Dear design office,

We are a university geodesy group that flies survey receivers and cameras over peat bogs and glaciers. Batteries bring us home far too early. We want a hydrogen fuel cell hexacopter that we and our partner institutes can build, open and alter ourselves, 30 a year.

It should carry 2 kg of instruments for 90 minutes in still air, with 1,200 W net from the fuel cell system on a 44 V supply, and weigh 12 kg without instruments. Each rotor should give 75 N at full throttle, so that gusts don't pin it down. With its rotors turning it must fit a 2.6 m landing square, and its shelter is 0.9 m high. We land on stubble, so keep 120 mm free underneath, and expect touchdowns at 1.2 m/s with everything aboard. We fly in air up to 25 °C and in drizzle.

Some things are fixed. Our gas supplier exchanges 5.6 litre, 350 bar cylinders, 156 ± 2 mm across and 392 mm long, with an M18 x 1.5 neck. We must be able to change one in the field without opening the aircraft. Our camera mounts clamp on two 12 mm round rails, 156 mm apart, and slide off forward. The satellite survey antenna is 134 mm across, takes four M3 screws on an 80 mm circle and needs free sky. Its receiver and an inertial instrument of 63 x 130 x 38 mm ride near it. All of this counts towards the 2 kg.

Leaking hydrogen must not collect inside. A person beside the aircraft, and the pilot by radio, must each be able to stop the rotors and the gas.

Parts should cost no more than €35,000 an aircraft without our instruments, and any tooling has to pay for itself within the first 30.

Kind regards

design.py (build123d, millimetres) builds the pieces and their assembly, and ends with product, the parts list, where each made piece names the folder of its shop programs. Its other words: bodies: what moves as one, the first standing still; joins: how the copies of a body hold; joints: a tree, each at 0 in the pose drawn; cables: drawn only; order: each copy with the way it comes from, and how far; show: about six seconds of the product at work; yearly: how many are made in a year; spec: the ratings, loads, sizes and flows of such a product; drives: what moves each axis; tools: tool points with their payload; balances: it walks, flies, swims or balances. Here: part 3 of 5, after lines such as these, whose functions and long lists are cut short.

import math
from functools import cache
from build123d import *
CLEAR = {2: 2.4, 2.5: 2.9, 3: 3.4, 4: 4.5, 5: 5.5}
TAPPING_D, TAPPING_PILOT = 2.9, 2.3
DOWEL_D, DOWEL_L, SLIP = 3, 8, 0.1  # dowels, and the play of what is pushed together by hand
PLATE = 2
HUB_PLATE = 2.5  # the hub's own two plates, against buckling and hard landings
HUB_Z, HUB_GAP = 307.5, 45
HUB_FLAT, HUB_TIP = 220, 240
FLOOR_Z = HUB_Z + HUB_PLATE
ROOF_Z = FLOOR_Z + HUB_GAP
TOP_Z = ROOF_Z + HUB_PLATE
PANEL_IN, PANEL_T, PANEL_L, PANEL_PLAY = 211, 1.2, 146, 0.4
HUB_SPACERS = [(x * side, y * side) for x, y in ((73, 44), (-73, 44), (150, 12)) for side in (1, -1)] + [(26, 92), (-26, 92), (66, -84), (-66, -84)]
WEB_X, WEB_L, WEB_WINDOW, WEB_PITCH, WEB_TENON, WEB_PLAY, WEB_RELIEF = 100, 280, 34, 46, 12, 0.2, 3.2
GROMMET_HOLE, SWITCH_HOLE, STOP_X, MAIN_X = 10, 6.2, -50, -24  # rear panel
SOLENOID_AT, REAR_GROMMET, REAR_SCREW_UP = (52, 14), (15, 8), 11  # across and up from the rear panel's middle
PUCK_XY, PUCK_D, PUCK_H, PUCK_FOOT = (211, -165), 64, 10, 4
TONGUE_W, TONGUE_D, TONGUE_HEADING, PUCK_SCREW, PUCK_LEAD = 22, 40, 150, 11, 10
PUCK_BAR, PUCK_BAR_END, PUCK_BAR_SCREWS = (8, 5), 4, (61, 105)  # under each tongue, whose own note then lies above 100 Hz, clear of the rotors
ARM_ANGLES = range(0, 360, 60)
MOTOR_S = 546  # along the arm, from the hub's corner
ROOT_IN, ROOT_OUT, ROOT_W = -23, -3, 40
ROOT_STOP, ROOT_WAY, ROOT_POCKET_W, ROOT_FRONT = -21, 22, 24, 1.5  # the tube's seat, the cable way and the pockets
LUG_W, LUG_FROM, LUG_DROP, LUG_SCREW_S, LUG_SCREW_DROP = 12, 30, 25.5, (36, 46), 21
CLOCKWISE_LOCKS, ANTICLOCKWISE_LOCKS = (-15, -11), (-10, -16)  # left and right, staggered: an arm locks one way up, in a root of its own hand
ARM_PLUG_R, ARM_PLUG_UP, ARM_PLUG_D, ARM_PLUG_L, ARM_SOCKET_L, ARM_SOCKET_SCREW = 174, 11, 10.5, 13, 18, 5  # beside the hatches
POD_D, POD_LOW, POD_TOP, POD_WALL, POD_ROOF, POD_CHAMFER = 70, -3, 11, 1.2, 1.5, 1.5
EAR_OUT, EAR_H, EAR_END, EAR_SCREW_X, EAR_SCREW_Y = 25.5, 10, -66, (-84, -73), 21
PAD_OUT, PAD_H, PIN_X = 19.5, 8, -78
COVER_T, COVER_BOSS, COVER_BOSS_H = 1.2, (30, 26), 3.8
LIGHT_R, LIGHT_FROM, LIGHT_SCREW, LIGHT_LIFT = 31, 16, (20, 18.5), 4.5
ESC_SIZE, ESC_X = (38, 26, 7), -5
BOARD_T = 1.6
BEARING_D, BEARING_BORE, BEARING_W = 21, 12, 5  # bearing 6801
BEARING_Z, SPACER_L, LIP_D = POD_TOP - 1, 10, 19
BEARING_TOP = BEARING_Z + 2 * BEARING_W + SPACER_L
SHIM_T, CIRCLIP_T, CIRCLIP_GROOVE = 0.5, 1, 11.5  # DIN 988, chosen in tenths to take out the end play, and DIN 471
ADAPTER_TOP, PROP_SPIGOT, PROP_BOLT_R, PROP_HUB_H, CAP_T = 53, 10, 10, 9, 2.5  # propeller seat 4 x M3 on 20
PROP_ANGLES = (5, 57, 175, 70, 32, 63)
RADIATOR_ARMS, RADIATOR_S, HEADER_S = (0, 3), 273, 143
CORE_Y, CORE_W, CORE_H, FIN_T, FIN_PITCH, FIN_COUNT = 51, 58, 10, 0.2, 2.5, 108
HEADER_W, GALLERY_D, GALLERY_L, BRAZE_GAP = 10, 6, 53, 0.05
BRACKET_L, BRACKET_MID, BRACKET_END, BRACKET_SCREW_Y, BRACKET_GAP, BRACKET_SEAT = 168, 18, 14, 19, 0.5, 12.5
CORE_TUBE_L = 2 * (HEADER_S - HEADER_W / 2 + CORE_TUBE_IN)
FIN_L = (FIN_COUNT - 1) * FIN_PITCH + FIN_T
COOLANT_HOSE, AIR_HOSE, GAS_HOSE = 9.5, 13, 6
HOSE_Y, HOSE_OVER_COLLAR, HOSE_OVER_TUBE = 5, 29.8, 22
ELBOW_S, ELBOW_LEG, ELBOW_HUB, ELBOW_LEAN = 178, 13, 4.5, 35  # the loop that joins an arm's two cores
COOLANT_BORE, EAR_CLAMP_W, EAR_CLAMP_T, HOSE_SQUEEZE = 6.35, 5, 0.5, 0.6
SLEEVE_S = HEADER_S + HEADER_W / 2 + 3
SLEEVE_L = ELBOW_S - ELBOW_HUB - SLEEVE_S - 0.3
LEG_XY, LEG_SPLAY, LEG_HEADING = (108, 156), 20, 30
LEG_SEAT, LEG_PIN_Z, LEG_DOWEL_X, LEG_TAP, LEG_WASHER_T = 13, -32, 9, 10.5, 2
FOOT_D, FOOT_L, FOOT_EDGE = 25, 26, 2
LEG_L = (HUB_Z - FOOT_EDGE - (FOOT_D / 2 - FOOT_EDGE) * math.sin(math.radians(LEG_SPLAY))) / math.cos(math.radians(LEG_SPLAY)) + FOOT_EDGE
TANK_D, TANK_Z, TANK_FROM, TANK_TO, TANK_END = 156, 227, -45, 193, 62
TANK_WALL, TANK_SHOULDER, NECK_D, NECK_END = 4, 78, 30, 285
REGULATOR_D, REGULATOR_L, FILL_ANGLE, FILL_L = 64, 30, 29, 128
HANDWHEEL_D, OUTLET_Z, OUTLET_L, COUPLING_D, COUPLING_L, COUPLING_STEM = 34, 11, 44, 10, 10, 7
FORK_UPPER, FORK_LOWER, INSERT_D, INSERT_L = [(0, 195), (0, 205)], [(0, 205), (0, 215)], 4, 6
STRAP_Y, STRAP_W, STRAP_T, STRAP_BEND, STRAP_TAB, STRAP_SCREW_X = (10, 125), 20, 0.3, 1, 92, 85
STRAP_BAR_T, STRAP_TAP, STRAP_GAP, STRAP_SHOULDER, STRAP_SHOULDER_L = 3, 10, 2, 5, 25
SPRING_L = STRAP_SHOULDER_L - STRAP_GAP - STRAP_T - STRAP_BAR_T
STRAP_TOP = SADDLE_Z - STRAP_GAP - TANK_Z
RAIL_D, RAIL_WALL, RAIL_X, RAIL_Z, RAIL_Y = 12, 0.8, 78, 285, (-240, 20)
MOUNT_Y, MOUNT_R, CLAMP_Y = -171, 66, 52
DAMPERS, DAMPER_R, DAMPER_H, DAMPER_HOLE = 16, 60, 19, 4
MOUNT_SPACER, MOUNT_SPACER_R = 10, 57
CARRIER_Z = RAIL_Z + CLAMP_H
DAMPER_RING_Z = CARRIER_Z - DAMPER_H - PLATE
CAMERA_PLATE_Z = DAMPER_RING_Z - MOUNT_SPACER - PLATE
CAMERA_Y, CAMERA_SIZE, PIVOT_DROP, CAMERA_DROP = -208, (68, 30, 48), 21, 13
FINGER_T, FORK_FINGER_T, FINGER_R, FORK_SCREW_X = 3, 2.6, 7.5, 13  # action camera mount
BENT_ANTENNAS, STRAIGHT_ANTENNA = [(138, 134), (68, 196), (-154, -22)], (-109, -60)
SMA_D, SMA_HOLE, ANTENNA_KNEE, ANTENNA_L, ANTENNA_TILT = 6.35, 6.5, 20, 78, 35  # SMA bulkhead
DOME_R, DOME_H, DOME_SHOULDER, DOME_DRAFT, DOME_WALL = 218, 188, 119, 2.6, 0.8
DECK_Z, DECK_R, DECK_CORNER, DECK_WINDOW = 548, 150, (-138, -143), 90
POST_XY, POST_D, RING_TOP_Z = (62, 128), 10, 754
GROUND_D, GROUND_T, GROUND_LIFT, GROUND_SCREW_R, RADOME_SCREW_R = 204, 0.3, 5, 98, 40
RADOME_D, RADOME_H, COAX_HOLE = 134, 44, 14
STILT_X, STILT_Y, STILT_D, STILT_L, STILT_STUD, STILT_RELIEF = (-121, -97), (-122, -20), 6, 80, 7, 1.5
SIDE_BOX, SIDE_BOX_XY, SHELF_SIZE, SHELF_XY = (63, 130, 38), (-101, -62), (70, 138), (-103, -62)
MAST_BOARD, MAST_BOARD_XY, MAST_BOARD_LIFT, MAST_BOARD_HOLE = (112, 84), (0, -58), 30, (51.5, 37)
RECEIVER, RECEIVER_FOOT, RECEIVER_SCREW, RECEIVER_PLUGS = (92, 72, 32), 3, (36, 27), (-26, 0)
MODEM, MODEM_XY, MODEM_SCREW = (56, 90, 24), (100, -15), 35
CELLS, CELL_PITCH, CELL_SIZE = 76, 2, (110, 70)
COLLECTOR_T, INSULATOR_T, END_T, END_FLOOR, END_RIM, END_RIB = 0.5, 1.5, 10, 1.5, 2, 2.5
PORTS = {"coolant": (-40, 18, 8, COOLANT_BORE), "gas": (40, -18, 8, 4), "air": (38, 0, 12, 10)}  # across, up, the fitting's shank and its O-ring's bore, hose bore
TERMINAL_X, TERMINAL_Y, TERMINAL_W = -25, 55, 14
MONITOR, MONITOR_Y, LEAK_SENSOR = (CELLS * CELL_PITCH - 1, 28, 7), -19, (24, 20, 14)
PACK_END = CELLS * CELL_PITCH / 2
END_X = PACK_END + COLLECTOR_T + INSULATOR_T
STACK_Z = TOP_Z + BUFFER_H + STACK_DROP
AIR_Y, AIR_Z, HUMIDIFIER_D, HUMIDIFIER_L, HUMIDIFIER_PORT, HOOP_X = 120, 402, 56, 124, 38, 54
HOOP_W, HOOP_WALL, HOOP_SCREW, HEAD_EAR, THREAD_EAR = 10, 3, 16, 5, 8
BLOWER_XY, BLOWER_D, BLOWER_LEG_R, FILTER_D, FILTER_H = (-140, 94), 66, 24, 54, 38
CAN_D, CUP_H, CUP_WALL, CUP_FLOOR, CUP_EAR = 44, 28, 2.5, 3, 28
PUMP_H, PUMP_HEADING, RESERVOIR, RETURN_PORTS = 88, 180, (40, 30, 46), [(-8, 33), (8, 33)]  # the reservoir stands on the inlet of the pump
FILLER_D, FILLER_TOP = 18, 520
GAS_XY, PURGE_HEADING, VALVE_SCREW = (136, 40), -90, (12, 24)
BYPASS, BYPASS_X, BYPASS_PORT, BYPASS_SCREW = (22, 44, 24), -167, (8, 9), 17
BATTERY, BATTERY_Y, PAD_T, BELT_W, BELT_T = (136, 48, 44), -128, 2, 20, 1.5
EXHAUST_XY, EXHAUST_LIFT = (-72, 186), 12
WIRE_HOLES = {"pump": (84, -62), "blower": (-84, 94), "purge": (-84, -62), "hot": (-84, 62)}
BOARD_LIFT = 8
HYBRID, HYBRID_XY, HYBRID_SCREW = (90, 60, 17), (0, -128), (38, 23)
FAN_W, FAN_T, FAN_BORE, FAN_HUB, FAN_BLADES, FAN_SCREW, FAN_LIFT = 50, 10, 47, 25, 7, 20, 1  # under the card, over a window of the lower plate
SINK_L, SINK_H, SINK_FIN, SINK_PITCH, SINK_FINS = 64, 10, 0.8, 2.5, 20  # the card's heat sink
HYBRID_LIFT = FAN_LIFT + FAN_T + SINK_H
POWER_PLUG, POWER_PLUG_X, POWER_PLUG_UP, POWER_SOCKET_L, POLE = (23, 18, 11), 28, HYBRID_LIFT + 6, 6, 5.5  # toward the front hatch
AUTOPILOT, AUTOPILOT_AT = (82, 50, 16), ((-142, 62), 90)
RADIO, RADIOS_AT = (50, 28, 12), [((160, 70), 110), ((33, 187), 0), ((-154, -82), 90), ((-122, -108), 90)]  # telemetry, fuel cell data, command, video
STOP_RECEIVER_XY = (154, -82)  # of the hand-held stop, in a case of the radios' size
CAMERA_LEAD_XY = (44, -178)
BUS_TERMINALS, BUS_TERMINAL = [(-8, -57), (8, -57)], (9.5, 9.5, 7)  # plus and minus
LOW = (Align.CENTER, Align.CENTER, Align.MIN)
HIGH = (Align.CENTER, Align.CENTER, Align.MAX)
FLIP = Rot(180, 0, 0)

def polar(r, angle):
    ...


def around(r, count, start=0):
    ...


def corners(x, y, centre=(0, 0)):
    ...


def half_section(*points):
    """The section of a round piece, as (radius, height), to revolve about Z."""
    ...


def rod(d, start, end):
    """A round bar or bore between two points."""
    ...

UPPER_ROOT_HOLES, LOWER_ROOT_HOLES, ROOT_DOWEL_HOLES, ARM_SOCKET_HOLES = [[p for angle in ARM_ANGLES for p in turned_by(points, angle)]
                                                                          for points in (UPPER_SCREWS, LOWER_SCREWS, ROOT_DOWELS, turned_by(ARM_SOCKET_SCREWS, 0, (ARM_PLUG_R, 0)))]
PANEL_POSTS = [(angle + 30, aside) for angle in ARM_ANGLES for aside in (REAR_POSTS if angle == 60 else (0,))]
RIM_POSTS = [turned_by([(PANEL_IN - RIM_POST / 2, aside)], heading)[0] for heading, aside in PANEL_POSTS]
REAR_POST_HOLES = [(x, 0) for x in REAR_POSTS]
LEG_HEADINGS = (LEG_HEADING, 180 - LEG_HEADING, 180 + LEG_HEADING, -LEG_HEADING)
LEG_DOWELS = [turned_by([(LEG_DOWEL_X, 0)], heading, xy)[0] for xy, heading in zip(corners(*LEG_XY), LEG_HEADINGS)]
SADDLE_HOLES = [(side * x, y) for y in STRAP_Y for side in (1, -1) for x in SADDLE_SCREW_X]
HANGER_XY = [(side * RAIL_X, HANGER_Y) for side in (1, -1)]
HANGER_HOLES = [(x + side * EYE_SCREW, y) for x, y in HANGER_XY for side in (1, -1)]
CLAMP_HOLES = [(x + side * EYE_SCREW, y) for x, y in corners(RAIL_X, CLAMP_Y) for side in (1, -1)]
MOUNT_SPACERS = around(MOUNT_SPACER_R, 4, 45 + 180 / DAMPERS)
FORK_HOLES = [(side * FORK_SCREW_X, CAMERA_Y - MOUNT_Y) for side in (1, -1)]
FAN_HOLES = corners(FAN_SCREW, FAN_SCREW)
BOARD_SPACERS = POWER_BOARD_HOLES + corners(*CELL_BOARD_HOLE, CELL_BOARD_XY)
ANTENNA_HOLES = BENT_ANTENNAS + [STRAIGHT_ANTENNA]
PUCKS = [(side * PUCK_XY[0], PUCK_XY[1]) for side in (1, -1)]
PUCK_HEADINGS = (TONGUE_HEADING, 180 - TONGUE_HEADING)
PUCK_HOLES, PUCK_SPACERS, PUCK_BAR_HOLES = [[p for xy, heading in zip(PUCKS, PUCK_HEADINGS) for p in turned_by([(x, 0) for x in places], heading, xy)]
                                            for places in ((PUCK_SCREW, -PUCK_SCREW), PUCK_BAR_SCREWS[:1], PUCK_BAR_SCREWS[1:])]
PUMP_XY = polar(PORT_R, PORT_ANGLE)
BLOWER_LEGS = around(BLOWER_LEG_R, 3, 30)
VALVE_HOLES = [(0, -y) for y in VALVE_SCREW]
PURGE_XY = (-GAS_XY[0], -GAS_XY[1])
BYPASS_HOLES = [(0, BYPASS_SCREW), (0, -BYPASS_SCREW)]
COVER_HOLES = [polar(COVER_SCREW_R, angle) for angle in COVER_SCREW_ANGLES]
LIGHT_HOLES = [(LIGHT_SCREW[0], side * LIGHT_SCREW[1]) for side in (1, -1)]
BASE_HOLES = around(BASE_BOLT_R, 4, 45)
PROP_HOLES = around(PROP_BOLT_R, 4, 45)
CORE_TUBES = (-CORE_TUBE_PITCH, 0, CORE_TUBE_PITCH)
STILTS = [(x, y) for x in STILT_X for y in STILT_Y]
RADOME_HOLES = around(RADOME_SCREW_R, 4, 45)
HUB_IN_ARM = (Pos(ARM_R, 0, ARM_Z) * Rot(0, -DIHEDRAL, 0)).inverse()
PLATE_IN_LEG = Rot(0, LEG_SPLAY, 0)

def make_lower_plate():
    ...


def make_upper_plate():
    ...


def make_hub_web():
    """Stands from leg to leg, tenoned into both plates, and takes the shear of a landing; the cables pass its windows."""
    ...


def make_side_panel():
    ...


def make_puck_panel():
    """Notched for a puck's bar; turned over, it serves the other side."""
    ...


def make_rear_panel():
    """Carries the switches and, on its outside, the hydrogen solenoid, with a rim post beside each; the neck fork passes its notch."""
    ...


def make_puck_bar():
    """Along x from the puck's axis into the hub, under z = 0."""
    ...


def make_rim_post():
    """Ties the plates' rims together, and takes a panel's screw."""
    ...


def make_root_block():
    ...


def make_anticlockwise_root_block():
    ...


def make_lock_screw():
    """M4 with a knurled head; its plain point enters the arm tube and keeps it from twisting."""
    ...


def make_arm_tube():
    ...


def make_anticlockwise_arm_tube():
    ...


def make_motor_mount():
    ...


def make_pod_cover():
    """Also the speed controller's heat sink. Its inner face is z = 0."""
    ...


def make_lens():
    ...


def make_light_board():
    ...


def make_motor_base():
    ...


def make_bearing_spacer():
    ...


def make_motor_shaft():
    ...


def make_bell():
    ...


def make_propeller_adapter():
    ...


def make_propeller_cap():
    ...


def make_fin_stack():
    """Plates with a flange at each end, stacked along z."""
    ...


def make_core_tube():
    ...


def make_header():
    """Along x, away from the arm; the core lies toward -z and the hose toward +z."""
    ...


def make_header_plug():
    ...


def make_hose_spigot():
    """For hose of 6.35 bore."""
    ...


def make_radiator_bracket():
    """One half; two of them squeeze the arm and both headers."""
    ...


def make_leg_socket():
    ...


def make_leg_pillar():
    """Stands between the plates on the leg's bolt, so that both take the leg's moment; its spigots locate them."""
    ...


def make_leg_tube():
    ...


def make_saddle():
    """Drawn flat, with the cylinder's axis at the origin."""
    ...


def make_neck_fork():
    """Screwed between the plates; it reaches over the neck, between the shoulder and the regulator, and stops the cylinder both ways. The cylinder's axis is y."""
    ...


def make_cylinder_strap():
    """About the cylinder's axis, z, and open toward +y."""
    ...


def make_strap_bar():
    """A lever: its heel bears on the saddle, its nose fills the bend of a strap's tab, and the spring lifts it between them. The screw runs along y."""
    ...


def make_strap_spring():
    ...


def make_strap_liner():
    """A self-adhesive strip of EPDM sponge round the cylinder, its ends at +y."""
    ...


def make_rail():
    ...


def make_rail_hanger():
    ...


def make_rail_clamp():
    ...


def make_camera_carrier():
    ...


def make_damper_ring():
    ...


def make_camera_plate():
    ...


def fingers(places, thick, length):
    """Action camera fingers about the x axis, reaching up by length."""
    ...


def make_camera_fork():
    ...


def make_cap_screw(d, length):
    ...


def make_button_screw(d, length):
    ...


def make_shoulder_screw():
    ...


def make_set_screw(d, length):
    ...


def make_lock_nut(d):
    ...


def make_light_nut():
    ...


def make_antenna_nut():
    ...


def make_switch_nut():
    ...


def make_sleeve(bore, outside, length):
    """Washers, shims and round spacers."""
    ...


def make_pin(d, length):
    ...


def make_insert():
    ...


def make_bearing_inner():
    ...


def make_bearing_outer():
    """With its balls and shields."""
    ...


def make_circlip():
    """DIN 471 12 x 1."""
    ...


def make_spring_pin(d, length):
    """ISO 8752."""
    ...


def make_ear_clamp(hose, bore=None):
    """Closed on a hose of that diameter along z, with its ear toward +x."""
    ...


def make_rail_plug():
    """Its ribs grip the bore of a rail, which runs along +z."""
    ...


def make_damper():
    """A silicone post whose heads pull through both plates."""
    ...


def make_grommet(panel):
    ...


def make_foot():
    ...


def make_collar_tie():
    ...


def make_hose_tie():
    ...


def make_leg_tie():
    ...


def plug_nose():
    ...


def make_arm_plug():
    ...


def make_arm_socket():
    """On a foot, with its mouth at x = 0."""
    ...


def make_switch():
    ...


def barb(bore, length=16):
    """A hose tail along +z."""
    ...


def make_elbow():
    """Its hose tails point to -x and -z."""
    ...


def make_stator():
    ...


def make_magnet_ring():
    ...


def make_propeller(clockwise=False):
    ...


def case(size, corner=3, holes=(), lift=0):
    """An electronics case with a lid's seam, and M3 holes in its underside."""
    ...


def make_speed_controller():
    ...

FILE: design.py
def make_hybrid_card():
    """On four feet, with its heat sink underneath. The bus leads leave toward +y; the sockets of battery, ground charger and stack face -y."""
    mouth = -HYBRID[1] / 2 - POWER_SOCKET_L
    with BuildPart() as card:
        add(case(HYBRID, 3, corners(*HYBRID_SCREW), HYBRID_LIFT))
        with Locations((0, 0, HYBRID_LIFT)), GridLocations(1, SINK_PITCH, 1, SINK_FINS):  # cooling fins
            Box(SINK_L, SINK_FIN, SINK_H, align=HIGH)
        with Locations((0, 0, HYBRID_LIFT - SINK_H)), Locations(*FAN_HOLES):
            Cylinder(3.2, SINK_H, align=LOW)
            Cylinder(3 / 2, 7, align=LOW, mode=Mode.SUBTRACT)
        with Locations((POWER_PLUG_X, mouth, POWER_PLUG_UP), (-POWER_PLUG_X, mouth, POWER_PLUG_UP)):
            Box(POWER_PLUG[0], POWER_SOCKET_L, POWER_PLUG[2], align=(Align.CENTER, Align.MIN, Align.CENTER))
            add(plug_nose(), mode=Mode.SUBTRACT)
        with Locations((0, mouth, POWER_PLUG_UP)):
            Box(13, POWER_SOCKET_L, 8, align=(Align.CENTER, Align.MIN, Align.CENTER))
            Box(10.4, POWER_SOCKET_L, 5.4, align=(Align.CENTER, Align.MIN, Align.CENTER), mode=Mode.SUBTRACT)
    return card.part


def make_card_fan():
    """Draws outside air from below and blows it up into the card's fins."""
    with BuildPart() as fan:
        with BuildSketch():
            RectangleRounded(FAN_W, FAN_W, 4)
            Circle(FAN_BORE / 2, mode=Mode.SUBTRACT)
            Circle(FAN_HUB / 2)
            with Locations(*FAN_HOLES):
                Circle(CLEAR[3] / 2, mode=Mode.SUBTRACT)
        extrude(amount=FAN_T)
        with BuildSketch(Plane.XY.offset(FAN_T)):  # the struts
            with PolarLocations(0, 3, 90):
                Rectangle(FAN_W / 2 - 1, 3, align=(Align.MIN, Align.CENTER))
        extrude(amount=-1.5)
        with PolarLocations(FAN_HUB / 2 - 2, FAN_BLADES), Locations(Pos(0, 0, FAN_T / 2 - 1) * Rot(35, 0, 0)):
            Box((FAN_BORE - FAN_HUB) / 2 + 1, 10, 0.8, align=(Align.MIN, Align.CENTER, Align.CENTER))
    return fan.part


def make_cell_monitor():
    """Its comb touches the edge of every plate."""
    return case(MONITOR, 2)


def make_leak_sensor():
    with BuildPart() as sensor:
        Box(*LEAK_SENSOR[:2], 6, align=LOW)
        Cylinder(6, LEAK_SENSOR[2], align=LOW)
    return sensor.part


def make_pad(size):
    with BuildPart() as pad:
        Box(size[0] - 6, size[1] - 6, PAD_T, align=LOW)
    return pad.part


def make_battery():
    with BuildPart() as battery:
        Box(*BATTERY, align=LOW)
        fillet(battery.edges().filter_by(Axis.X), 3)
    return battery.part

def make_battery_strap():
    """Round the battery, its pad and the plate; z = 0 is the plate's top."""
    high = BATTERY[2] + PAD_T + HUB_PLATE
    with BuildPart() as strap:
        with BuildSketch(Plane.YZ):
            with Locations((0, high / 2 - HUB_PLATE)):
                RectangleRounded(BATTERY[1] + 2 * BELT_T, high + 2 * BELT_T, 2)
                RectangleRounded(BATTERY[1], high, 0.5, mode=Mode.SUBTRACT)
        extrude(amount=BELT_W / 2, both=True)
    return strap.part


def make_cell_pack():
    """Bipolar plates, membranes, diffusion layers and seals, along z, with the six manifolds."""
    with BuildPart() as pack:
        Box(CELL_SIZE[0] - 1.2, CELL_SIZE[1] - 1.2, 2 * PACK_END)
        with Locations(*[(0, 0, (k + 0.5) * CELL_PITCH - PACK_END) for k in range(CELLS)]):
            Box(*CELL_SIZE, CELL_PITCH * 0.7)
        for side in (1, -1):
            for x, y, _, bore in PORTS.values():
                add(rod(bore, (side * x, y, side * PACK_END), (side * x, y, side * (2 - PACK_END))), mode=Mode.SUBTRACT)
    return pack.part


EXHAUST_ELBOW = Pos(-HUMIDIFIER_PORT, 0, HUMIDIFIER_D / 2 + EXHAUST_LIFT) * Rot(0, 0, math.degrees(math.atan2(EXHAUST_XY[1] - AIR_Y, EXHAUST_XY[0] + HUMIDIFIER_PORT))) * Rot(0, 90, 0) * Pos(0, 0, 8)


def make_humidifier():
    """Intake air runs through the fibres from the -x end to the +x end; the wet exhaust runs against it round them, from the +x side port to the elbow."""
    with BuildPart() as humidifier:
        Cylinder(HUMIDIFIER_D / 2, HUMIDIFIER_L, rotation=(0, 90, 0))
        chamfer(humidifier.edges().filter_by(GeomType.CIRCLE), 2)
        with Locations((-HUMIDIFIER_PORT, 0, 0)):
            Cylinder(8, HUMIDIFIER_D / 2 + EXHAUST_LIFT + 7, align=LOW)
        with Locations(*[Pos(side * HUMIDIFIER_L / 2, 0, 0) * Rot(0, side * 90, 0) for side in (1, -1)], Pos(HUMIDIFIER_PORT, 0, HUMIDIFIER_D / 2)):
            add(barb(PORTS["air"][3]))
        with Locations(EXHAUST_ELBOW):
            Cylinder(5, 4, align=HIGH)
            add(barb(PORTS["air"][3]))
    return humidifier.part


def make_blower():
    """A brushless radial blower with its driver; the outlet points to +x and the inlet up."""
    z, offside = AIR_Z - TOP_Z, AIR_Y - BLOWER_XY[1]
    with BuildPart() as blower:
        with Locations((0, 0, z)):
            Cylinder(BLOWER_D / 2, 22)
        fillet(blower.edges().filter_by(GeomType.CIRCLE), 7)
        with Locations((0, 0, 4)):
            Cylinder(17, z, align=LOW)
        with Locations((0, 0, z)):
            Cylinder(11, 23, align=LOW)
        add(rod(13, (0, offside, z), (28, offside, z)))
        with Locations(Pos(28, offside, z) * Rot(0, 90, 0)):
            add(barb(PORTS["air"][3]))
        with Locations(*BLOWER_LEGS):
            Cylinder(3.5, z, align=LOW)
            Cylinder(3 / 2, 7, align=LOW, mode=Mode.SUBTRACT)
    return blower.part


def make_air_filter():
    with BuildPart() as air_filter:
        revolve(half_section((10.85, 0), (14, 0), (14, 10), (FILTER_D / 2, 10), (FILTER_D / 2, 13), (0, 13), (0, 11), (10.85, 11)), Axis.Z)
        with BuildSketch(Plane.XY.offset(13)):  # the pleats
            Polygon(*[polar(FILTER_D / 2 - (5 if k % 2 else 1), 7.5 * k) for k in range(48)], align=None)
        extrude(amount=FILTER_H - 3)
        with Locations((0, 0, FILTER_H + 10)):
            Cylinder(FILTER_D / 2, 3, align=LOW)
    return air_filter.part


def make_pump():
    """Inlet M18 x 1.5 on top; the outlet points to -x, in line with the stack's coolant port."""
    outlet = (0, PORTS["coolant"][0] - PUMP_XY[1], STACK_Z + PORTS["coolant"][1] - TOP_Z - CUP_FLOOR)
    with BuildPart() as pump:
        revolve(half_section((0, 0), (CAN_D / 2 - 1, 0), (CAN_D / 2, 1), (CAN_D / 2, 44), (17, 48), (17, PUMP_H - 20), (CAN_D / 2, PUMP_H - 16), (CAN_D / 2, PUMP_H - 2),
                             (CAN_D / 2 - 2, PUMP_H), (9, PUMP_H), (9, PUMP_H - 10), (0, PUMP_H - 10)), Axis.Z)
        add(rod(9, outlet, Vector(outlet) - Vector(24, 0, 0)))
        with Locations(Pos(outlet) * Pos(-24, 0, 0) * Rot(0, -90, 0)):
            add(barb(COOLANT_BORE))
    return pump.part


def make_reservoir():
    """The highest point of the loop. It drains straight into the pump, both returns come in under the coolant's level, and its filler stands in the dome's port."""
    width, length, high = RESERVOIR
    filler = FILLER_TOP - TOP_Z - CUP_FLOOR - PUMP_H
    with BuildPart() as reservoir:
        with BuildSketch():
            with Locations((0, length / 2)):
                SlotCenterToCenter(length, width, rotation=90)
        extrude(amount=high)
        fillet(reservoir.edges().group_by(Axis.Z)[-1], 3)
        revolve(half_section((6, -8), (9, -8), (9, 1), (7, 1), (7, filler - 16), (FILLER_D / 2, filler - 16), (FILLER_D / 2, filler - 1), (FILLER_D / 2 - 1, filler), (0, filler),
                             (0, 0), (6, 0)), Axis.Z)
        with Locations((0, 0, filler)):  # the cap's coin slot
            Box(12, 2, 4, mode=Mode.SUBTRACT)
        with Locations(*[Pos(x, y) * FLIP for x, y in RETURN_PORTS]):
            add(barb(COOLANT_BORE))
    return reservoir.part


def make_bypass_valve():
    """Hot coolant comes in on top and leaves by the rear pair of ports to both radiators; the front pair leads the left one's return on, and takes the flow while it is cold."""
    with BuildPart() as valve:
        Box(*BYPASS, align=LOW)
        fillet(valve.edges().filter_by(Axis.Z), 4)
        with Locations((0, BYPASS_PORT[0], BYPASS[2]), *[Pos(x, y, BYPASS_PORT[1]) * Rot(0, math.copysign(90, x), 0) for x, y in corners(BYPASS[0] / 2, BYPASS_PORT[0])]):
            add(barb(COOLANT_BORE))
        with Locations(*BYPASS_HOLES):
            Cylinder(3 / 2, 7, align=LOW, mode=Mode.SUBTRACT)
    return valve.part


def make_gas_valve():
    """Gas runs along z; the coil lies toward -y, and a side port M5 at +x takes a sensor or the ballast."""
    with BuildPart() as valve:
        with Locations((0, 8, 0)):
            Box(16, 37, 16, align=(Align.CENTER, Align.MAX, Align.MIN))
        with Locations((0, -19, 16)):
            Cylinder(8, 20, align=LOW)
        with Locations(Pos(0, 0, 16), FLIP):
            add(barb(PORTS["gas"][3], 12))
        with Locations(*VALVE_HOLES):
            Cylinder(3 / 2, 7, align=LOW, mode=Mode.SUBTRACT)
        add(rod(5, (8, -5, 11), (2, -5, 11)), mode=Mode.SUBTRACT)
    return valve.part


def port_unit(d, length):
    with BuildPart() as unit:
        with Locations((0, 0, 4)):
            Cylinder(d / 2, length, align=LOW)
        fillet(unit.edges().filter_by(GeomType.CIRCLE), d / 6)
        with BuildSketch():
            RegularPolygon(4, 6, major_radius=False)
        extrude(amount=5)
        Cylinder(5 / 2, 4.5, align=HIGH)
    return unit.part


def make_purge_ballast():
    return port_unit(18, 40)


def make_pressure_sensor():
    return port_unit(12, 16)


def tank_body(inset):
    r = TANK_D / 2 - inset
    with BuildPart() as body:
        with BuildSketch(Plane.XZ):
            for z, reach in ((TANK_FROM, TANK_END), (TANK_TO, TANK_SHOULDER)):
                with Locations((0, z)):
                    Ellipse(r, reach - inset)
            with Locations((0, (TANK_FROM + TANK_TO) / 2)):
                Rectangle(2 * r, TANK_TO - TANK_FROM)
            Rectangle(TANK_D, 4 * TANK_TO, align=(Align.MIN, Align.CENTER), mode=Mode.INTERSECT)
        revolve(axis=Axis.Z)
    return body.part


def make_cylinder():
    """Carbon wound over a liner, along z."""
    with BuildPart() as cylinder:
        add(tank_body(0))
        add(rod(NECK_D, (0, 0, TANK_TO), (0, 0, NECK_END)))
        add(tank_body(TANK_WALL), mode=Mode.SUBTRACT)
        add(rod(18, (0, 0, TANK_TO), (0, 0, NECK_END)), mode=Mode.SUBTRACT)
    return cylinder.part


def coupling_stem():
    """Its bead lies behind the latch of the socket."""
    r = COUPLING_STEM / 2
    with BuildPart() as stem:
        revolve(half_section((0, 0), (r, 0), (r, -6), (r + 0.4, -6), (r + 0.4, -7), (r - 0.5, -11), (0, -11)), Axis.Z)
    return stem.part


OUTLET = Pos(0, -OUTLET_L, OUTLET_Z) * Rot(90, 0, 0)


def make_regulator():
    """Stem M18 x 1.5 toward -z, the hand valve's wheel toward +z; round it the fill coupling, the self-sealing outlet socket, a pressure sensor and the burst disc."""
    with BuildPart() as regulator:
        revolve(half_section((0, -18), (9, -18), (9, 0), (20, 0), (20, REGULATOR_L - 11), (REGULATOR_D / 2, REGULATOR_L - 9), (REGULATOR_D / 2, REGULATOR_L - 2),
                             (REGULATOR_D / 2 - 2, REGULATOR_L), (7, REGULATOR_L), (7, REGULATOR_L + 8), (0, REGULATOR_L + 8)), Axis.Z)
        with BuildSketch(Plane.XY.offset(REGULATOR_L + 8)):
            Circle(HANDWHEEL_D / 2)
            with PolarLocations(HANDWHEEL_D / 2 + 2, 6):
                Circle(5, mode=Mode.SUBTRACT)
        extrude(amount=9)
        for angle, steps in ((180 - FILL_ANGLE, ((14, 34), (8, 88), (15, 106), (11, 111), (7, FILL_L))), (-90, ((12, OUTLET_L - 10), (13, OUTLET_L))), (-30, ((13, 44),)), (50, ((12, 30),))):
            for d, reach in steps:
                add(rod(d, (0, 0, OUTLET_Z), (*polar(reach, angle), OUTLET_Z)))
        with Locations(OUTLET):
            add(coupling_stem(), mode=Mode.SUBTRACT)
    return regulator.part


def make_hydrogen_coupling():
    with BuildPart() as coupling:
        add(coupling_stem())
        Cylinder(COUPLING_D / 2, COUPLING_L, align=LOW)
        with Locations((0, 0, COUPLING_L)):
            add(barb(PORTS["gas"][3], 12))
        Hole(PORTS["gas"][3] / 2 - 1)
    return coupling.part


def make_camera():
    """An action camera in its frame, hanging from the x axis and looking toward -y."""
    width, depth, high = CAMERA_SIZE
    z = -CAMERA_DROP - high / 2
    with BuildPart() as camera:
        with BuildSketch(Plane.XZ):
            with Locations((0, z)):
                RectangleRounded(width, high, 6)
        extrude(amount=depth / 2, both=True)
        with BuildSketch(Plane.XZ.offset(depth / 2)):
            with Locations((0, z)):
                RectangleRounded(width - 6, high - 6, 4)
        extrude(amount=-2, mode=Mode.SUBTRACT)
        with BuildSketch(Plane.XZ.offset(depth / 2 - 2)):  # lens housing
            with Locations((-15, z - 5)):
                RectangleRounded(28, 28, 5)
        extrude(amount=7)
        add(rod(20, (-15, -depth / 2 - 5, z - 5), (-15, -depth / 2 - 3, z - 5)), mode=Mode.SUBTRACT)
        with Locations((16, 2 - depth / 2, z - 2)):  # status screen
            Box(17, 2, 19, mode=Mode.SUBTRACT)
        with Locations(FLIP):
            add(fingers((-FINGER_T, FINGER_T), FINGER_T, CAMERA_DROP + 1))
    return camera.part


def rod_antenna(tilt, length):
    tip = (length * math.sin(math.radians(tilt)), 0, -ANTENNA_KNEE - length * math.cos(math.radians(tilt)))
    with BuildPart() as antenna:
        Cylinder(SMA_D / 2, 8, align=LOW)
        Cylinder(4.5, ANTENNA_KNEE - 2, align=HIGH)
        with Locations((0, 0, -ANTENNA_KNEE)):
            Sphere(4.2)
        add(rod(6, (0, 0, -ANTENNA_KNEE), tip))
        fillet(antenna.edges().sort_by(Axis.Z)[0], 2)
    return antenna.part


def make_bent_antenna():
    return rod_antenna(ANTENNA_TILT, ANTENNA_L)


def make_straight_antenna():
    return rod_antenna(0, ANTENNA_L - ANTENNA_KNEE + 4)


def make_puck():
    with BuildPart() as puck:
        with Locations((0, 0, PUCK_FOOT)):
            Cylinder(PUCK_D / 2, PUCK_H, align=LOW)
        fillet(puck.edges().sort_by(Axis.Z)[-1], 6)
        Cylinder(TONGUE_D / 2 - 3, PUCK_FOOT, align=LOW)
        with Locations((PUCK_SCREW, 0), (-PUCK_SCREW, 0)):
            Cylinder(3 / 2, 7, align=LOW, mode=Mode.SUBTRACT)
    return puck.part


def make_satellite_antenna():
    with BuildPart() as antenna:
        with BuildSketch(Plane.XZ):
            with BuildLine():
                Polyline((0, RADOME_H), (0, -24), (5, -24), (5, 0), (RADOME_D / 2, 0), (RADOME_D / 2, 3))
                TangentArc((0, RADOME_H), (RADOME_D / 2, 3), tangent=(1, 0))
            make_face()
        revolve(axis=Axis.Z)
        with Locations(*RADOME_HOLES):
            Cylinder(3 / 2, 7, align=LOW, mode=Mode.SUBTRACT)
    return antenna.part


SIDE_BOX_HOLES = [(x - SIDE_BOX_XY[0], y - SIDE_BOX_XY[1]) for x, y in STILTS]
SIDE_BOX_PLUGS = [(-20, 26), (30, 20)]


def make_side_box():
    width, depth, high = SIDE_BOX
    with BuildPart() as box:
        add(case(SIDE_BOX, 1.5, SIDE_BOX_HOLES))
        for x, z in ((-18, 17), (23, 17), (-18, 4), (3, 4), (23, 4)):  # the front's screw heads
            add(rod(5, (x, -depth / 2, z), (x, -depth / 2 - 1.5, z)))
        for y, z in SIDE_BOX_PLUGS:
            add(rod(9, (0, y, z), (width / 2 + 18, y, z)))
    return box.part


def make_receiver():
    with BuildPart() as receiver:
        add(case(RECEIVER, 2, corners(*RECEIVER_SCREW), RECEIVER_FOOT))
        for y in RECEIVER_PLUGS:
            add(rod(9, (0, y, 20), (-RECEIVER[0] / 2 - 18, y, 20)))
    return receiver.part


def make_modem():
    return case(MODEM, 4, [(0, MODEM_SCREW), (0, -MODEM_SCREW)])


# ---------------------------------------------------------------- where the pieces stand

ALONG = Rot(0, 90, 0)  # a piece's z along x
ACROSS = Plane(origin=(0, 0, 0), x_dir=(0, 1, 0), z_dir=(1, 0, 0)).location  # the same, with its y upright
UPRIGHT, AFT = Rot(90, 0, 0), Rot(-90, 0, 0)  # a piece's z toward the nose, toward the tail


def at(points, z, way=Pos()):
    return [Pos(x, y, z) * way for x, y in points]


def each(frames, *places):
    return [frame * place for frame in frames for place in places]


def placed(piece, places):
    return [place * piece for place in places]


def spot(frame, x=0, y=0, z=0):
    return [round(v, 2) for v in (frame * Pos(x, y, z)).position]


def way(frame, x=0, y=0, z=0):
    return [round(v, 5) for v in (frame * Pos(x, y, z)).position - frame.position]


def route(frame, *points):
    return [spot(frame, *p) for p in points]


def over(start, z, *rest):
    """Up from start to the height z, along by the points between, and down or up to the last one."""
    *between, end = rest
    return [start, (*start[:2], z), *[(*p, z) for p in between], (*end[:2], z), end]


ARMS = [Rot(0, 0, angle) * HUB_IN_ARM.inverse() for angle in ARM_ANGLES]
MOTORS = each(ARMS, Pos(MOTOR_S, 0, 0))
ROTORS = [motor * Rot(0, 0, angle) for motor, angle in zip(MOTORS, PROP_ANGLES)]
BEARINGS = [Pos(0, 0, BEARING_Z), Pos(0, 0, BEARING_TOP - BEARING_W)]
LIGHT_TOP = POD_LOW + LIGHT_LIFT + BOARD_T
PANEL_HEADINGS, PUCK_PANEL_HEADINGS = (90, 30, 150, 270), (210, 330)
PANELS = {heading: Rot(0, 0, heading) * Pos(PANEL_IN, 0, FLOOR_Z + HUB_GAP / 2) * ACROSS for heading in PANEL_HEADINGS + PUCK_PANEL_HEADINGS}
REAR_PANEL, *SIDE_PANELS = [PANELS[heading] for heading in PANEL_HEADINGS]
PUCK_PANELS = [PANELS[heading] * side for heading, side in zip(PUCK_PANEL_HEADINGS, (Pos(), Pos(0, 0, PANEL_T) * Rot(0, 180, 0)))]
PUCK_PLACES = [Pos(*xy) * Rot(0, 0, heading) for xy, heading in zip(PUCKS, PUCK_HEADINGS)]
PUCK_BAR_Z = ROOF_Z - PUCK_BAR[1]
ARM_SOCKETS = [Rot(0, 0, angle) * Pos(ARM_PLUG_R, 0, FLOOR_Z) for angle in ARM_ANGLES]
LOCKS = [(CLOCKWISE_LOCKS, ANTICLOCKWISE_LOCKS)[k % 2] for k in range(6)]
LOCK_SCREWS = [arm * Pos(s, side * ROOT_W / 2, 0) * into for arm, locks in zip(ARMS, LOCKS) for s, side, into in zip(locks, (1, -1), (AFT, UPRIGHT))]
RADIATORS = [ARMS[k] * Pos(RADIATOR_S, 0, 0) for k in RADIATOR_ARMS]
CORES = each(RADIATORS, Pos(0, CORE_Y, 0), FLIP * Pos(0, CORE_Y, 0))
HEADERS = each(CORES, Pos(-HEADER_S, 0, 0) * ACROSS * FLIP, Pos(HEADER_S, 0, 0) * ACROSS)
BRACKETS = each(RADIATORS, Pos(-HEADER_S, 0, 0), Pos(HEADER_S, 0, 0))
BRACKET_HOLES = [(0, BRACKET_SCREW_Y), (0, -BRACKET_SCREW_Y)]
COLLAR_TIE_S, HOSE_TIE_S = (8, 21), 60
LEGS = [Pos(x, y, HUB_Z) * Rot(0, 0, heading) * PLATE_IN_LEG.inverse() for (x, y), heading in zip(corners(*LEG_XY), LEG_HEADINGS)]
LEG_TIE = Pos(0, 0, FOOT_L + 4 - LEG_L)
STRAPS = [Pos(0, y, TANK_Z) * UPRIGHT for y in STRAP_Y]
TANK = Pos(0, 0, TANK_Z) * AFT
MOUNT = Pos(0, MOUNT_Y, 0)
CLAMP_XY = corners(RAIL_X, CLAMP_Y, (0, MOUNT_Y))
PIVOT = Pos(0, CAMERA_Y, CAMERA_PLATE_Z - PIVOT_DROP)
DECK_TOP, RING_Z_LOW = DECK_Z + PLATE, RING_TOP_Z - PLATE
POST_FEET = [Pos(x, y) * Rot(0, 0, math.degrees(math.atan2(y, x))) for x, y in corners(*POST_XY)]
GROUND_Z, SHELF_Z, MAST_BOARD_TOP = RING_TOP_Z + GROUND_LIFT, DECK_TOP + STILT_L, DECK_TOP + MAST_BOARD_LIFT + BOARD_T
BOARD_TOP = FLOOR_Z + BOARD_LIFT + BOARD_T
STACK_ENDS = [Pos(0, 0, STACK_Z) * Rot(0, 0, angle) * ACROSS for angle in (0, 180)]
END_FACE = END_X + END_T
TERMINALS = [end * Pos(TERMINAL_X, TERMINAL_Y, PACK_END + COLLECTOR_T) * Rot(0, 0, angle) for end, angle in zip(STACK_ENDS, (90, -90))]
MONITOR_PLACE = Pos(0, MONITOR_Y, STACK_Z + CELL_SIZE[1] / 2)
CUP = Pos(*PUMP_XY, TOP_Z) * Rot(0, 0, PUMP_HEADING)
PUMP = Pos(*PUMP_XY, TOP_Z + CUP_FLOOR)
BYPASS_PLACE = Pos(BYPASS_X, 0, TOP_Z)
HOOPS = [Pos(side * HOOP_X, AIR_Y, AIR_Z) * Rot(0, 0, 180) * ACROSS for side in (1, -1)]
CLAMP_SCREWS = [CUP * Pos(HEAD_EAR, CAN_D / 2 + 7, CUP_H - 5) * ALONG] + each(HOOPS, Pos(HEAD_EAR, HUMIDIFIER_D / 2 + 7, 0) * ALONG)
REGULATOR = TANK * Pos(0, 0, NECK_END)
SOLENOID, PURGE = REAR_PANEL * Pos(-SOLENOID_AT[0], SOLENOID_AT[1], PLATE), Pos(*PURGE_XY, TOP_Z) * Rot(0, 0, PURGE_HEADING)
PANEL_GROMMET = REAR_PANEL * Pos(-REAR_GROMMET[0], REAR_GROMMET[1], 0)
BUS_LUGS = at(BUS_TERMINALS, BOARD_TOP + BUS_TERMINAL[2], Rot(0, 0, 180))
POWER_PLUGS = [Pos(side * POWER_PLUG_X, HYBRID_XY[1] - HYBRID[1] / 2 - POWER_SOCKET_L, FLOOR_Z + POWER_PLUG_UP) for side in (1, -1)]  # stack, battery
CARD_FAN = Pos(*HYBRID_XY, FLOOR_Z + FAN_LIFT)
SIDE_PORT = Pos(8, -5, 11) * ALONG
AUTOPILOT_PLACE = Pos(*AUTOPILOT_AT[0], FLOOR_Z) * Rot(0, 0, AUTOPILOT_AT[1])
RADIO_PLACES = [Pos(*xy, FLOOR_Z) * Rot(0, 0, heading) for xy, heading in RADIOS_AT]
STOP_RECEIVER = Pos(*STOP_RECEIVER_XY, FLOOR_Z) * Rot(0, 0, 90)
ON_PAD = Pos(0, 0, PAD_T)
ELBOWS = each(RADIATORS, *[Pos(ELBOW_S, side * (CORE_Y + CORE_TUBES[0]), 0) * Rot(-side * ELBOW_LEAN, 0, 0) for side in (1, -1)])
SLEEVES = each(ELBOWS, Pos(SLEEVE_S - ELBOW_S, 0, 0) * ALONG)
SLEEVE_CLAMPS = each(SLEEVES, *[Pos(0, 0, z) * Rot(0, 0, 180) for z in (5, SLEEVE_L - 3)])
SWITCHES = [REAR_PANEL * Pos(-x, 0, PLATE) for x in (STOP_X, MAIN_X)]
STRAP_SCREWS = [(side * STRAP_SCREW_X, y) for y in STRAP_Y for side in (1, -1)]
STRAP_BAR_Z = TANK_Z + STRAP_TOP - STRAP_T - STRAP_BAR_T


def hose_routes():
    """By outside diameter, the corners that each hose runs round."""
    port = lambda end, name: spot(STACK_ENDS[end], *PORTS[name][:2], END_FACE + 10)
    beyond = lambda end, name, x: (x, *port(end, name)[1:])
    valve_port = lambda side, pair, out=4: spot(BYPASS_PLACE, side * (BYPASS[0] / 2 + out), pair * BYPASS_PORT[0], BYPASS_PORT[1])
    returns = [spot(PUMP, *xy, PUMP_H - 4) for xy in RETURN_PORTS]
    spigot_s, spigot_y, lying = HEADER_S + HEADER_W / 2 + 6, CORE_Y + CORE_TUBES[0], TOP_Z + COOLANT_HOSE / 2 + 0.3
    coupling, inlet, middle, low = spot(REGULATOR * OUTLET, z=COUPLING_L + 3), spot(SOLENOID, z=19), FLOOR_Z + HUB_GAP / 2, TOP_Z + BYPASS_PORT[1]
    loop = ELBOW_LEG + 15  # where the loop's straight ends, drawn on, meet its foot

    def along_arm(k, side):
        """From under the dome, through its notch and along the top of a side arm to a core."""
        y = side * HOSE_Y
        return [*route(Rot(0, 0, ARM_ANGLES[k]), (DOME_R - 5, y, lying), (HUB_TIP + 4, y, lying)),
                *route(ARMS[k], (27, y, HOSE_OVER_COLLAR), (48, y, HOSE_OVER_TUBE), (70, y, HOSE_OVER_TUBE), (98, side * spigot_y, 0), (RADIATOR_S - spigot_s, side * spigot_y, 0))]

    gas = [
        [coupling, (*coupling[:2], inlet[2]), (inlet[0], 268, inlet[2]), inlet],
        [spot(SOLENOID, z=-3), spot(SOLENOID, z=-32), (86, 130, 336), (86, WEB_PITCH, middle), (*GAS_XY, middle), beyond(0, "gas", GAS_XY[0]), port(0, "gas")],
        [port(1, "gas"), beyond(1, "gas", PURGE_XY[0]), spot(PURGE, z=19)],
        [spot(PURGE, z=-3), VENTS[0]],
    ]
    air = [
        [(BLOWER_XY[0] + 32, AIR_Y, AIR_Z), (-HUMIDIFIER_L / 2 - 4, AIR_Y, AIR_Z)],
        [(HUMIDIFIER_L / 2 + 4, AIR_Y, AIR_Z), (153, AIR_Y, AIR_Z), beyond(0, "air", 153), port(0, "air")],
        [port(1, "air"), beyond(1, "air", -158), (-125, 26, 502), (HUMIDIFIER_PORT, AIR_Y, 502), (HUMIDIFIER_PORT, AIR_Y, AIR_Z + HUMIDIFIER_D / 2 + 4)],
        [*route(Pos(0, AIR_Y, AIR_Z) * EXHAUST_ELBOW, (0, 0, 4)), (*EXHAUST_XY, AIR_Z + HUMIDIFIER_D / 2 + EXHAUST_LIFT), VENTS[1]],
    ]
    hot = spot(BYPASS_PLACE, 0, BYPASS_PORT[0], BYPASS[2] + 4)
    coolant = [
        [beyond(0, "coolant", PUMP_XY[0] - 28), port(0, "coolant")],
        [port(1, "coolant"), beyond(1, "coolant", -124), (*hot[:2], port(1, "coolant")[2]), hot],
        [valve_port(-1, 1), valve_port(-1, 1, 21), *along_arm(3, -1)],
        [*along_arm(3, 1)[::-1], valve_port(-1, -1, 21), valve_port(-1, -1)],
        [valve_port(1, -1), (108, -BYPASS_PORT[0], low), (*returns[0][:2], low), returns[0]],
        [valve_port(1, 1), (190, BYPASS_PORT[0], low), *along_arm(0, 1)],
        [*along_arm(0, -1)[::-1], (*returns[1][:2], lying), returns[1]],
        *[[*route(near, (0, 0, -ELBOW_HUB - 0.3), (0, 0, -loop)), *route(far, (0, 0, -loop), (0, 0, -ELBOW_HUB - 0.3))] for near, far in (ELBOWS[:2], ELBOWS[2:])],
    ]
    return {GAS_HOSE: gas, AIR_HOSE: air, COOLANT_HOSE: coolant}


def hose_clamps(d):
    """One on each end of a hose that sits on a barb; the vents end in the open air under the hub."""
    places = []
    for points in HOSES[d]:
        for end, onward in ((points[0], points[1]), (points[-1], points[-2])):
            if end not in VENTS:
                along = (Vector(onward) - Vector(end)).normalized()
                ear = Vector(0, 1, 0) if abs(along.Z) > 0.9 else Vector(0, 0, 1) - along * along.Z
                places.append(Plane(Vector(end) + along * (EAR_CLAMP_W / 2 + 0.5), ear, along).location)
    return places


VENTS = [(*PURGE_XY, HUB_Z - 10), (*EXHAUST_XY, HUB_Z - 4)]
HOSES = hose_routes()

if __name__ == "__main__":
    lens, lens_places = make_lens(), each(MOTORS, Pos(0, 0, POD_LOW))
    assembly = Compound(children=[
        Pos(0, 0, HUB_Z) * make_lower_plate(),  # Lower plate-1
        Pos(0, 0, ROOF_Z) * make_upper_plate(),  # Upper plate-1
        *placed(make_hub_web(), [Pos(side * WEB_X - PLATE / 2, 0, FLOOR_Z + HUB_GAP / 2) * ACROSS for side in (1, -1)]),  # Hub web
        *placed(make_rim_post(), [Pos(*xy, FLOOR_Z) * Rot(0, 0, heading) for (heading, _), xy in zip(PANEL_POSTS, RIM_POSTS)]),  # Rim post
        *placed(make_sleeve(3, 6, HUB_GAP), at(HUB_SPACERS, FLOOR_Z)),  # Hub spacer
        *placed(make_button_screw(3, 8), at(RIM_POSTS + HUB_SPACERS + PUCK_BAR_HOLES, TOP_Z) + at(RIM_POSTS + HUB_SPACERS + PUCK_SPACERS, HUB_Z, FLIP)),  # Post screw
        *placed(make_side_panel(), SIDE_PANELS),  # Side panel
        *placed(make_puck_panel(), PUCK_PANELS),  # Puck panel
        *placed(make_button_screw(3, 6), each(list(PANELS.values())[1:], Pos(0, 0, PANEL_T))),  # Panel screw
        REAR_PANEL * make_rear_panel(),  # Rear panel-1
        REAR_PANEL * Pos(0, REAR_SCREW_UP, PLATE) * make_button_screw(TAPPING_D, 9.5),  # Rear panel screw-1
        *placed(make_button_screw(3, 8), each([REAR_PANEL], *at(REAR_POST_HOLES, PLATE))),  # Rear post screw
        PANEL_GROMMET * make_grommet(PLATE),  # Panel grommet-1
        *placed(make_grommet(HUB_PLATE), [*at([CAMERA_LEAD_XY, PURGE_XY], HUB_Z), *at([GAS_XY, *WIRE_HOLES.values()], ROOF_Z)]),  # Grommet
        SWITCHES[0] * make_switch(),  # Stop switch-1
        SWITCHES[1] * make_switch(),  # Main switch-1
        *placed(make_switch_nut(), SWITCHES),  # Switch nut
        *placed(make_root_block(), ARMS[::2]),  # Root block
        *placed(make_anticlockwise_root_block(), ARMS[1::2]),  # Anticlockwise root block
        *placed(make_pin(DOWEL_D, DOWEL_L), at(ROOT_DOWEL_HOLES, HUB_Z)),  # Root dowel
        *placed(make_button_screw(3, 8), at(LOWER_ROOT_HOLES, HUB_Z, FLIP)),  # Lower root screw
        *placed(make_button_screw(3, 8), at(UPPER_ROOT_HOLES, TOP_Z)),  # Upper root screw
        *placed(make_cap_screw(3, 12), each(ARMS, *[Pos(s, LUG_W / 2, -LUG_SCREW_DROP) * AFT for s in LUG_SCREW_S])),  # Collar screw
        *placed(make_lock_screw(), LOCK_SCREWS),  # Lock screw
        *placed(make_arm_tube(), each(ARMS[::2], Pos(ROOT_STOP, 0, 0) * ALONG)),  # Arm tube

        *placed(make_anticlockwise_arm_tube(), each(ARMS[1::2], Pos(ROOT_STOP, 0, 0) * ALONG)),  # Anticlockwise arm tube
        *placed(make_arm_socket(), ARM_SOCKETS),  # Arm socket
        *placed(make_button_screw(3, 6), at(ARM_SOCKET_HOLES, HUB_Z, FLIP)),  # Arm socket screw
        *placed(make_arm_plug(), each(ARM_SOCKETS, Pos(0, 0, ARM_PLUG_UP))),  # Arm plug
        *placed(make_motor_mount(), MOTORS),  # Motor mount
        *placed(make_cap_screw(3, 10), each(MOTORS, *[Pos(x, EAR_SCREW_Y, -EAR_H / 2) * FLIP for x in EAR_SCREW_X])),  # Socket screw
        *placed(make_button_screw(3, 6), each(MOTORS, Pos(PIN_X, -PAD_OUT, 0) * UPRIGHT)),  # Pin screw
        *placed(make_pod_cover(), lens_places),  # Pod cover
        *placed(make_button_screw(2.5, 6), each(MOTORS, *at(COVER_HOLES, POD_LOW - COVER_T, FLIP))),  # Cover screw
        *placed(lens, lens_places[::3]),  # White lens
        *placed(lens, [lens_places[k] for k in (1, 2, 5)]),  # Red lens
        lens_places[4] * lens,  # Green lens-1
        *placed(make_light_board(), each(MOTORS, Pos(0, 0, LIGHT_TOP) * FLIP)),  # Light board
        *placed(make_button_screw(2, 10), each(MOTORS, *at(LIGHT_HOLES, POD_LOW - COVER_T, FLIP))),  # Light screw
        *placed(make_light_nut(), each(MOTORS, *at(LIGHT_HOLES, LIGHT_TOP))),  # Light nut
        *placed(make_speed_controller(), each(MOTORS, Pos(ESC_X, 0, POD_LOW))),  # Speed controller
        *placed(make_motor_base(), MOTORS),  # Motor base
        *placed(make_button_screw(4, 8), each(MOTORS, *at(BASE_HOLES, POD_TOP - POD_ROOF, FLIP))),  # Motor screw
        *placed(make_stator(), MOTORS),  # Stator
        *placed(make_bearing_outer(), each(MOTORS, *BEARINGS)),  # Bearing outer ring
        *placed(make_bearing_spacer(), each(MOTORS, Pos(0, 0, BEARING_Z + BEARING_W))),  # Bearing spacer
        *placed(make_bearing_inner(), each(ROTORS, *BEARINGS)),  # Bearing inner ring
        *placed(make_motor_shaft(), ROTORS),  # Motor shaft
        *placed(make_sleeve(BEARING_BORE + 0.1, 18, SHIM_T), each(ROTORS, Pos(0, 0, BEARING_Z - SHIM_T))),  # Shim
        *placed(make_circlip(), each(ROTORS, Pos(0, 0, BEARING_Z - SHIM_T - CIRCLIP_T))),  # Circlip
        *placed(make_bell(), ROTORS),  # Bell
        *placed(make_magnet_ring(), ROTORS),  # Magnet ring
        *placed(make_propeller_adapter(), ROTORS),  # Propeller adapter
        *placed(make_propeller(clockwise=True), each(ROTORS[::2], Pos(0, 0, ADAPTER_TOP))),  # Clockwise propeller
        *placed(make_propeller(), each(ROTORS[1::2], Pos(0, 0, ADAPTER_TOP))),  # Anticlockwise propeller
        *placed(make_propeller_cap(), each(ROTORS, Pos(0, 0, ADAPTER_TOP + PROP_HUB_H))),  # Propeller cap
        *placed(make_button_screw(3, 30), each(ROTORS, *at(PROP_HOLES, ADAPTER_TOP + PROP_HUB_H + CAP_T))),  # Propeller screw
        *placed(make_fin_stack(), each(CORES, Pos(-FIN_L / 2, 0, 0) * ACROSS)),  # Fin stack
        *placed(make_core_tube(), each(CORES, *[Pos(-CORE_TUBE_L / 2, y, 0) * ALONG for y in CORE_TUBES])),  # Core tube
        *placed(make_header(), HEADERS),  # Header
        *placed(make_header_plug(), each(HEADERS, Pos(CORE_W / 2, 0, 0) * ALONG)),  # Header plug
        *placed(make_hose_spigot(), each(HEADERS, Pos(CORE_TUBES[0], 0, HEADER_W / 2))),  # Hose spigot
        *placed(make_radiator_bracket(), each(BRACKETS, FLIP, Pos())),  # Radiator bracket
        *placed(make_cap_screw(3, 30), each(BRACKETS, *at(BRACKET_HOLES, BRACKET_SEAT))),  # Bracket screw
        *placed(make_lock_nut(3), each(BRACKETS, *at(BRACKET_HOLES, -BRACKET_SEAT, FLIP))),  # Bracket nut
        *placed(make_sleeve(COOLANT_BORE, COOLANT_HOSE, SLEEVE_L), SLEEVES),  # Elbow hose
        *placed(make_elbow(), ELBOWS),  # Elbow
        *placed(make_ear_clamp(COOLANT_HOSE), SLEEVE_CLAMPS),  # Elbow hose clamp
        *placed(make_ear_clamp(COOLANT_HOSE, COOLANT_BORE), hose_clamps(COOLANT_HOSE)),  # Coolant hose clamp
        *placed(make_ear_clamp(AIR_HOSE, PORTS["air"][3]), hose_clamps(AIR_HOSE)),  # Air hose clamp
        *placed(make_ear_clamp(GAS_HOSE, PORTS["gas"][3]), hose_clamps(GAS_HOSE)),  # Hydrogen hose clamp
        *placed(make_collar_tie(), [ARMS[k] * Pos(s, 0, 0) * ACROSS for k, s in zip(RADIATOR_ARMS, COLLAR_TIE_S)]),  # Collar tie
        ARMS[0] * Pos(HOSE_TIE_S, 0, 0) * ACROSS * make_hose_tie(),  # Hose tie-1
        *placed(make_leg_socket(), LEGS),  # Leg socket
        *placed(make_pin(DOWEL_D, DOWEL_L), at(LEG_DOWELS, FLOOR_Z - DOWEL_L)),  # Leg dowel
        *placed(make_leg_pillar(), at(corners(*LEG_XY), FLOOR_Z)),  # Leg pillar
        *placed(make_sleeve(5.3, 15, LEG_WASHER_T), at(corners(*LEG_XY), TOP_Z)),  # Leg washer
        *placed(make_cap_screw(5, 60), at(corners(*LEG_XY), TOP_Z + LEG_WASHER_T)),  # Leg bolt
        *placed(make_leg_tube(), each(LEGS, Pos(0, 0, -LEG_SEAT) * FLIP)),  # Leg tube
        *placed(make_spring_pin(3, 24), each(LEGS, Pos(0, 12, LEG_PIN_Z) * AFT)),  # Leg pin
        *placed(make_foot(), each(LEGS, Pos(0, 0, -LEG_L))),  # Foot
        LEGS[3] * LEG_TIE * Rot(0, 0, 30) * make_leg_tie(),  # White leg tie-1
        LEGS[0] * LEG_TIE * Rot(0, 0, 160) * make_leg_tie(),  # Yellow leg tie-1
        *placed(make_saddle(), each(STRAPS, Pos(), Rot(0, 180, 0))),  # Saddle
        *placed(make_button_screw(3, 8), at(SADDLE_HOLES, FLOOR_Z)),  # Saddle screw
        *placed(make_cylinder_strap(), STRAPS),  # Cylinder strap
        *placed(make_strap_liner(), STRAPS),  # Strap liner
        *placed(make_sleeve(STRAP_SHOULDER, 10, 0.8), at(STRAP_SCREWS, TANK_Z + STRAP_TOP)),  # Strap washer
        *placed(make_strap_bar(), [Pos(x, y, STRAP_BAR_Z) * Rot(0, 0, 0 if x > 0 else 180) * UPRIGHT for x, y in STRAP_SCREWS]),  # Strap bar
        *placed(make_strap_spring(), at(STRAP_SCREWS, STRAP_BAR_Z - SPRING_L)),  # Strap spring
        *placed(make_shoulder_screw(), at(STRAP_SCREWS, STRAP_BAR_Z - SPRING_L, FLIP)),  # Strap screw
        Pos(0, 0, TANK_Z) * make_neck_fork(),  # Neck fork-1
        *placed(make_insert(), at(FORK_UPPER, ROOF_Z) + at(FORK_LOWER, FLOOR_Z, FLIP)),  # Neck fork insert
        *placed(make_button_screw(3, 8), at(FORK_UPPER, TOP_Z) + at(FORK_LOWER, HUB_Z, FLIP)),  # Neck fork screw
        TANK * make_cylinder(),  # Hydrogen cylinder-1
        REGULATOR * make_regulator(),  # Regulator-1
        REGULATOR * OUTLET * make_hydrogen_coupling(),  # Hydrogen coupling-1
        *placed(make_rail(), at([(RAIL_X, RAIL_Y[0]), (-RAIL_X, RAIL_Y[0])], RAIL_Z, AFT)),  # Rail
        *placed(make_rail_plug(), [Pos(side * RAIL_X, y, RAIL_Z) * into for y, into in zip(RAIL_Y, (AFT, UPRIGHT)) for side in (1, -1)]),  # Rail plug
        *placed(make_rail_hanger(), at(HANGER_XY, RAIL_Z, UPRIGHT)),  # Rail hanger
        *placed(make_button_screw(3, 6), at(HANGER_HOLES, FLOOR_Z)),  # Hanger screw
        *placed(make_rail_clamp(), at(CLAMP_XY, RAIL_Z, UPRIGHT)),  # Rail clamp
        *placed(make_set_screw(3, 4), at(HANGER_XY + CLAMP_XY, RAIL_Z - RAIL_D / 2 - 4, FLIP)),  # Rail set screw
        MOUNT * Pos(0, 0, CARRIER_Z) * make_camera_carrier(),  # Camera carrier-1
        *placed(make_button_screw(3, 6), each([MOUNT], *at(CLAMP_HOLES, CARRIER_Z + PLATE))),  # Carrier screw
        *placed(make_damper(), each([MOUNT], *at(around(DAMPER_R, DAMPERS), CARRIER_Z - DAMPER_H))),  # Damper
        MOUNT * Pos(0, 0, DAMPER_RING_Z) * make_damper_ring(),  # Damper ring-1
        *placed(make_sleeve(3, 6, MOUNT_SPACER), each([MOUNT], *at(MOUNT_SPACERS, DAMPER_RING_Z - MOUNT_SPACER))),  # Mount spacer
        *placed(make_button_screw(3, 6), each([MOUNT], *at(MOUNT_SPACERS, CAMERA_PLATE_Z, FLIP), *at(MOUNT_SPACERS, DAMPER_RING_Z + PLATE))),  # Mount screw
        MOUNT * Pos(0, 0, CAMERA_PLATE_Z) * make_camera_plate(),  # Camera plate-1
        PIVOT * make_camera_fork(),  # Camera fork-1
        *placed(make_button_screw(TAPPING_D, 9.5), each([MOUNT], *at(FORK_HOLES, CAMERA_PLATE_Z + PLATE))),  # Fork screw
        PIVOT * make_camera(),  # Camera-1
        PIVOT * Pos(-2 * FINGER_T - FORK_FINGER_T / 2, 0, 0) * ALONG * FLIP * make_cap_screw(5, 25),  # Camera screw-1
        PIVOT * Pos(2 * FINGER_T + FORK_FINGER_T / 2, 0, 0) * ALONG * make_lock_nut(5),  # Camera nut-1
        *placed(make_bent_antenna(), at(BENT_ANTENNAS, HUB_Z)),  # Bent antenna
        Pos(*STRAIGHT_ANTENNA, HUB_Z) * make_straight_antenna(),  # Straight antenna-1
        *placed(make_antenna_nut(), at(ANTENNA_HOLES, FLOOR_Z)),  # Antenna nut
        *placed(make_puck(), each(PUCK_PLACES, Pos(0, 0, TOP_Z))),  # Satellite puck
        *placed(make_puck_bar(), each(PUCK_PLACES, Pos(0, 0, ROOF_Z))),  # Puck bar
        *placed(make_sleeve(3, 6, PUCK_BAR_Z - FLOOR_Z), at(PUCK_SPACERS, FLOOR_Z)),  # Puck spacer
        *placed(make_button_screw(3, 12), at(PUCK_HOLES, PUCK_BAR_Z, FLIP) + at(PUCK_SPACERS, TOP_Z)),  # Puck screw
        *placed(make_sleeve(3, 6, BOARD_LIFT), at(BOARD_SPACERS, FLOOR_Z)),  # Board spacer
        *placed(make_button_screw(3, 6), at(BOARD_SPACERS, HUB_Z, FLIP)),  # Board spacer screw
        *placed(make_button_screw(3, 5), at(BOARD_SPACERS, BOARD_TOP)),  # Board screw
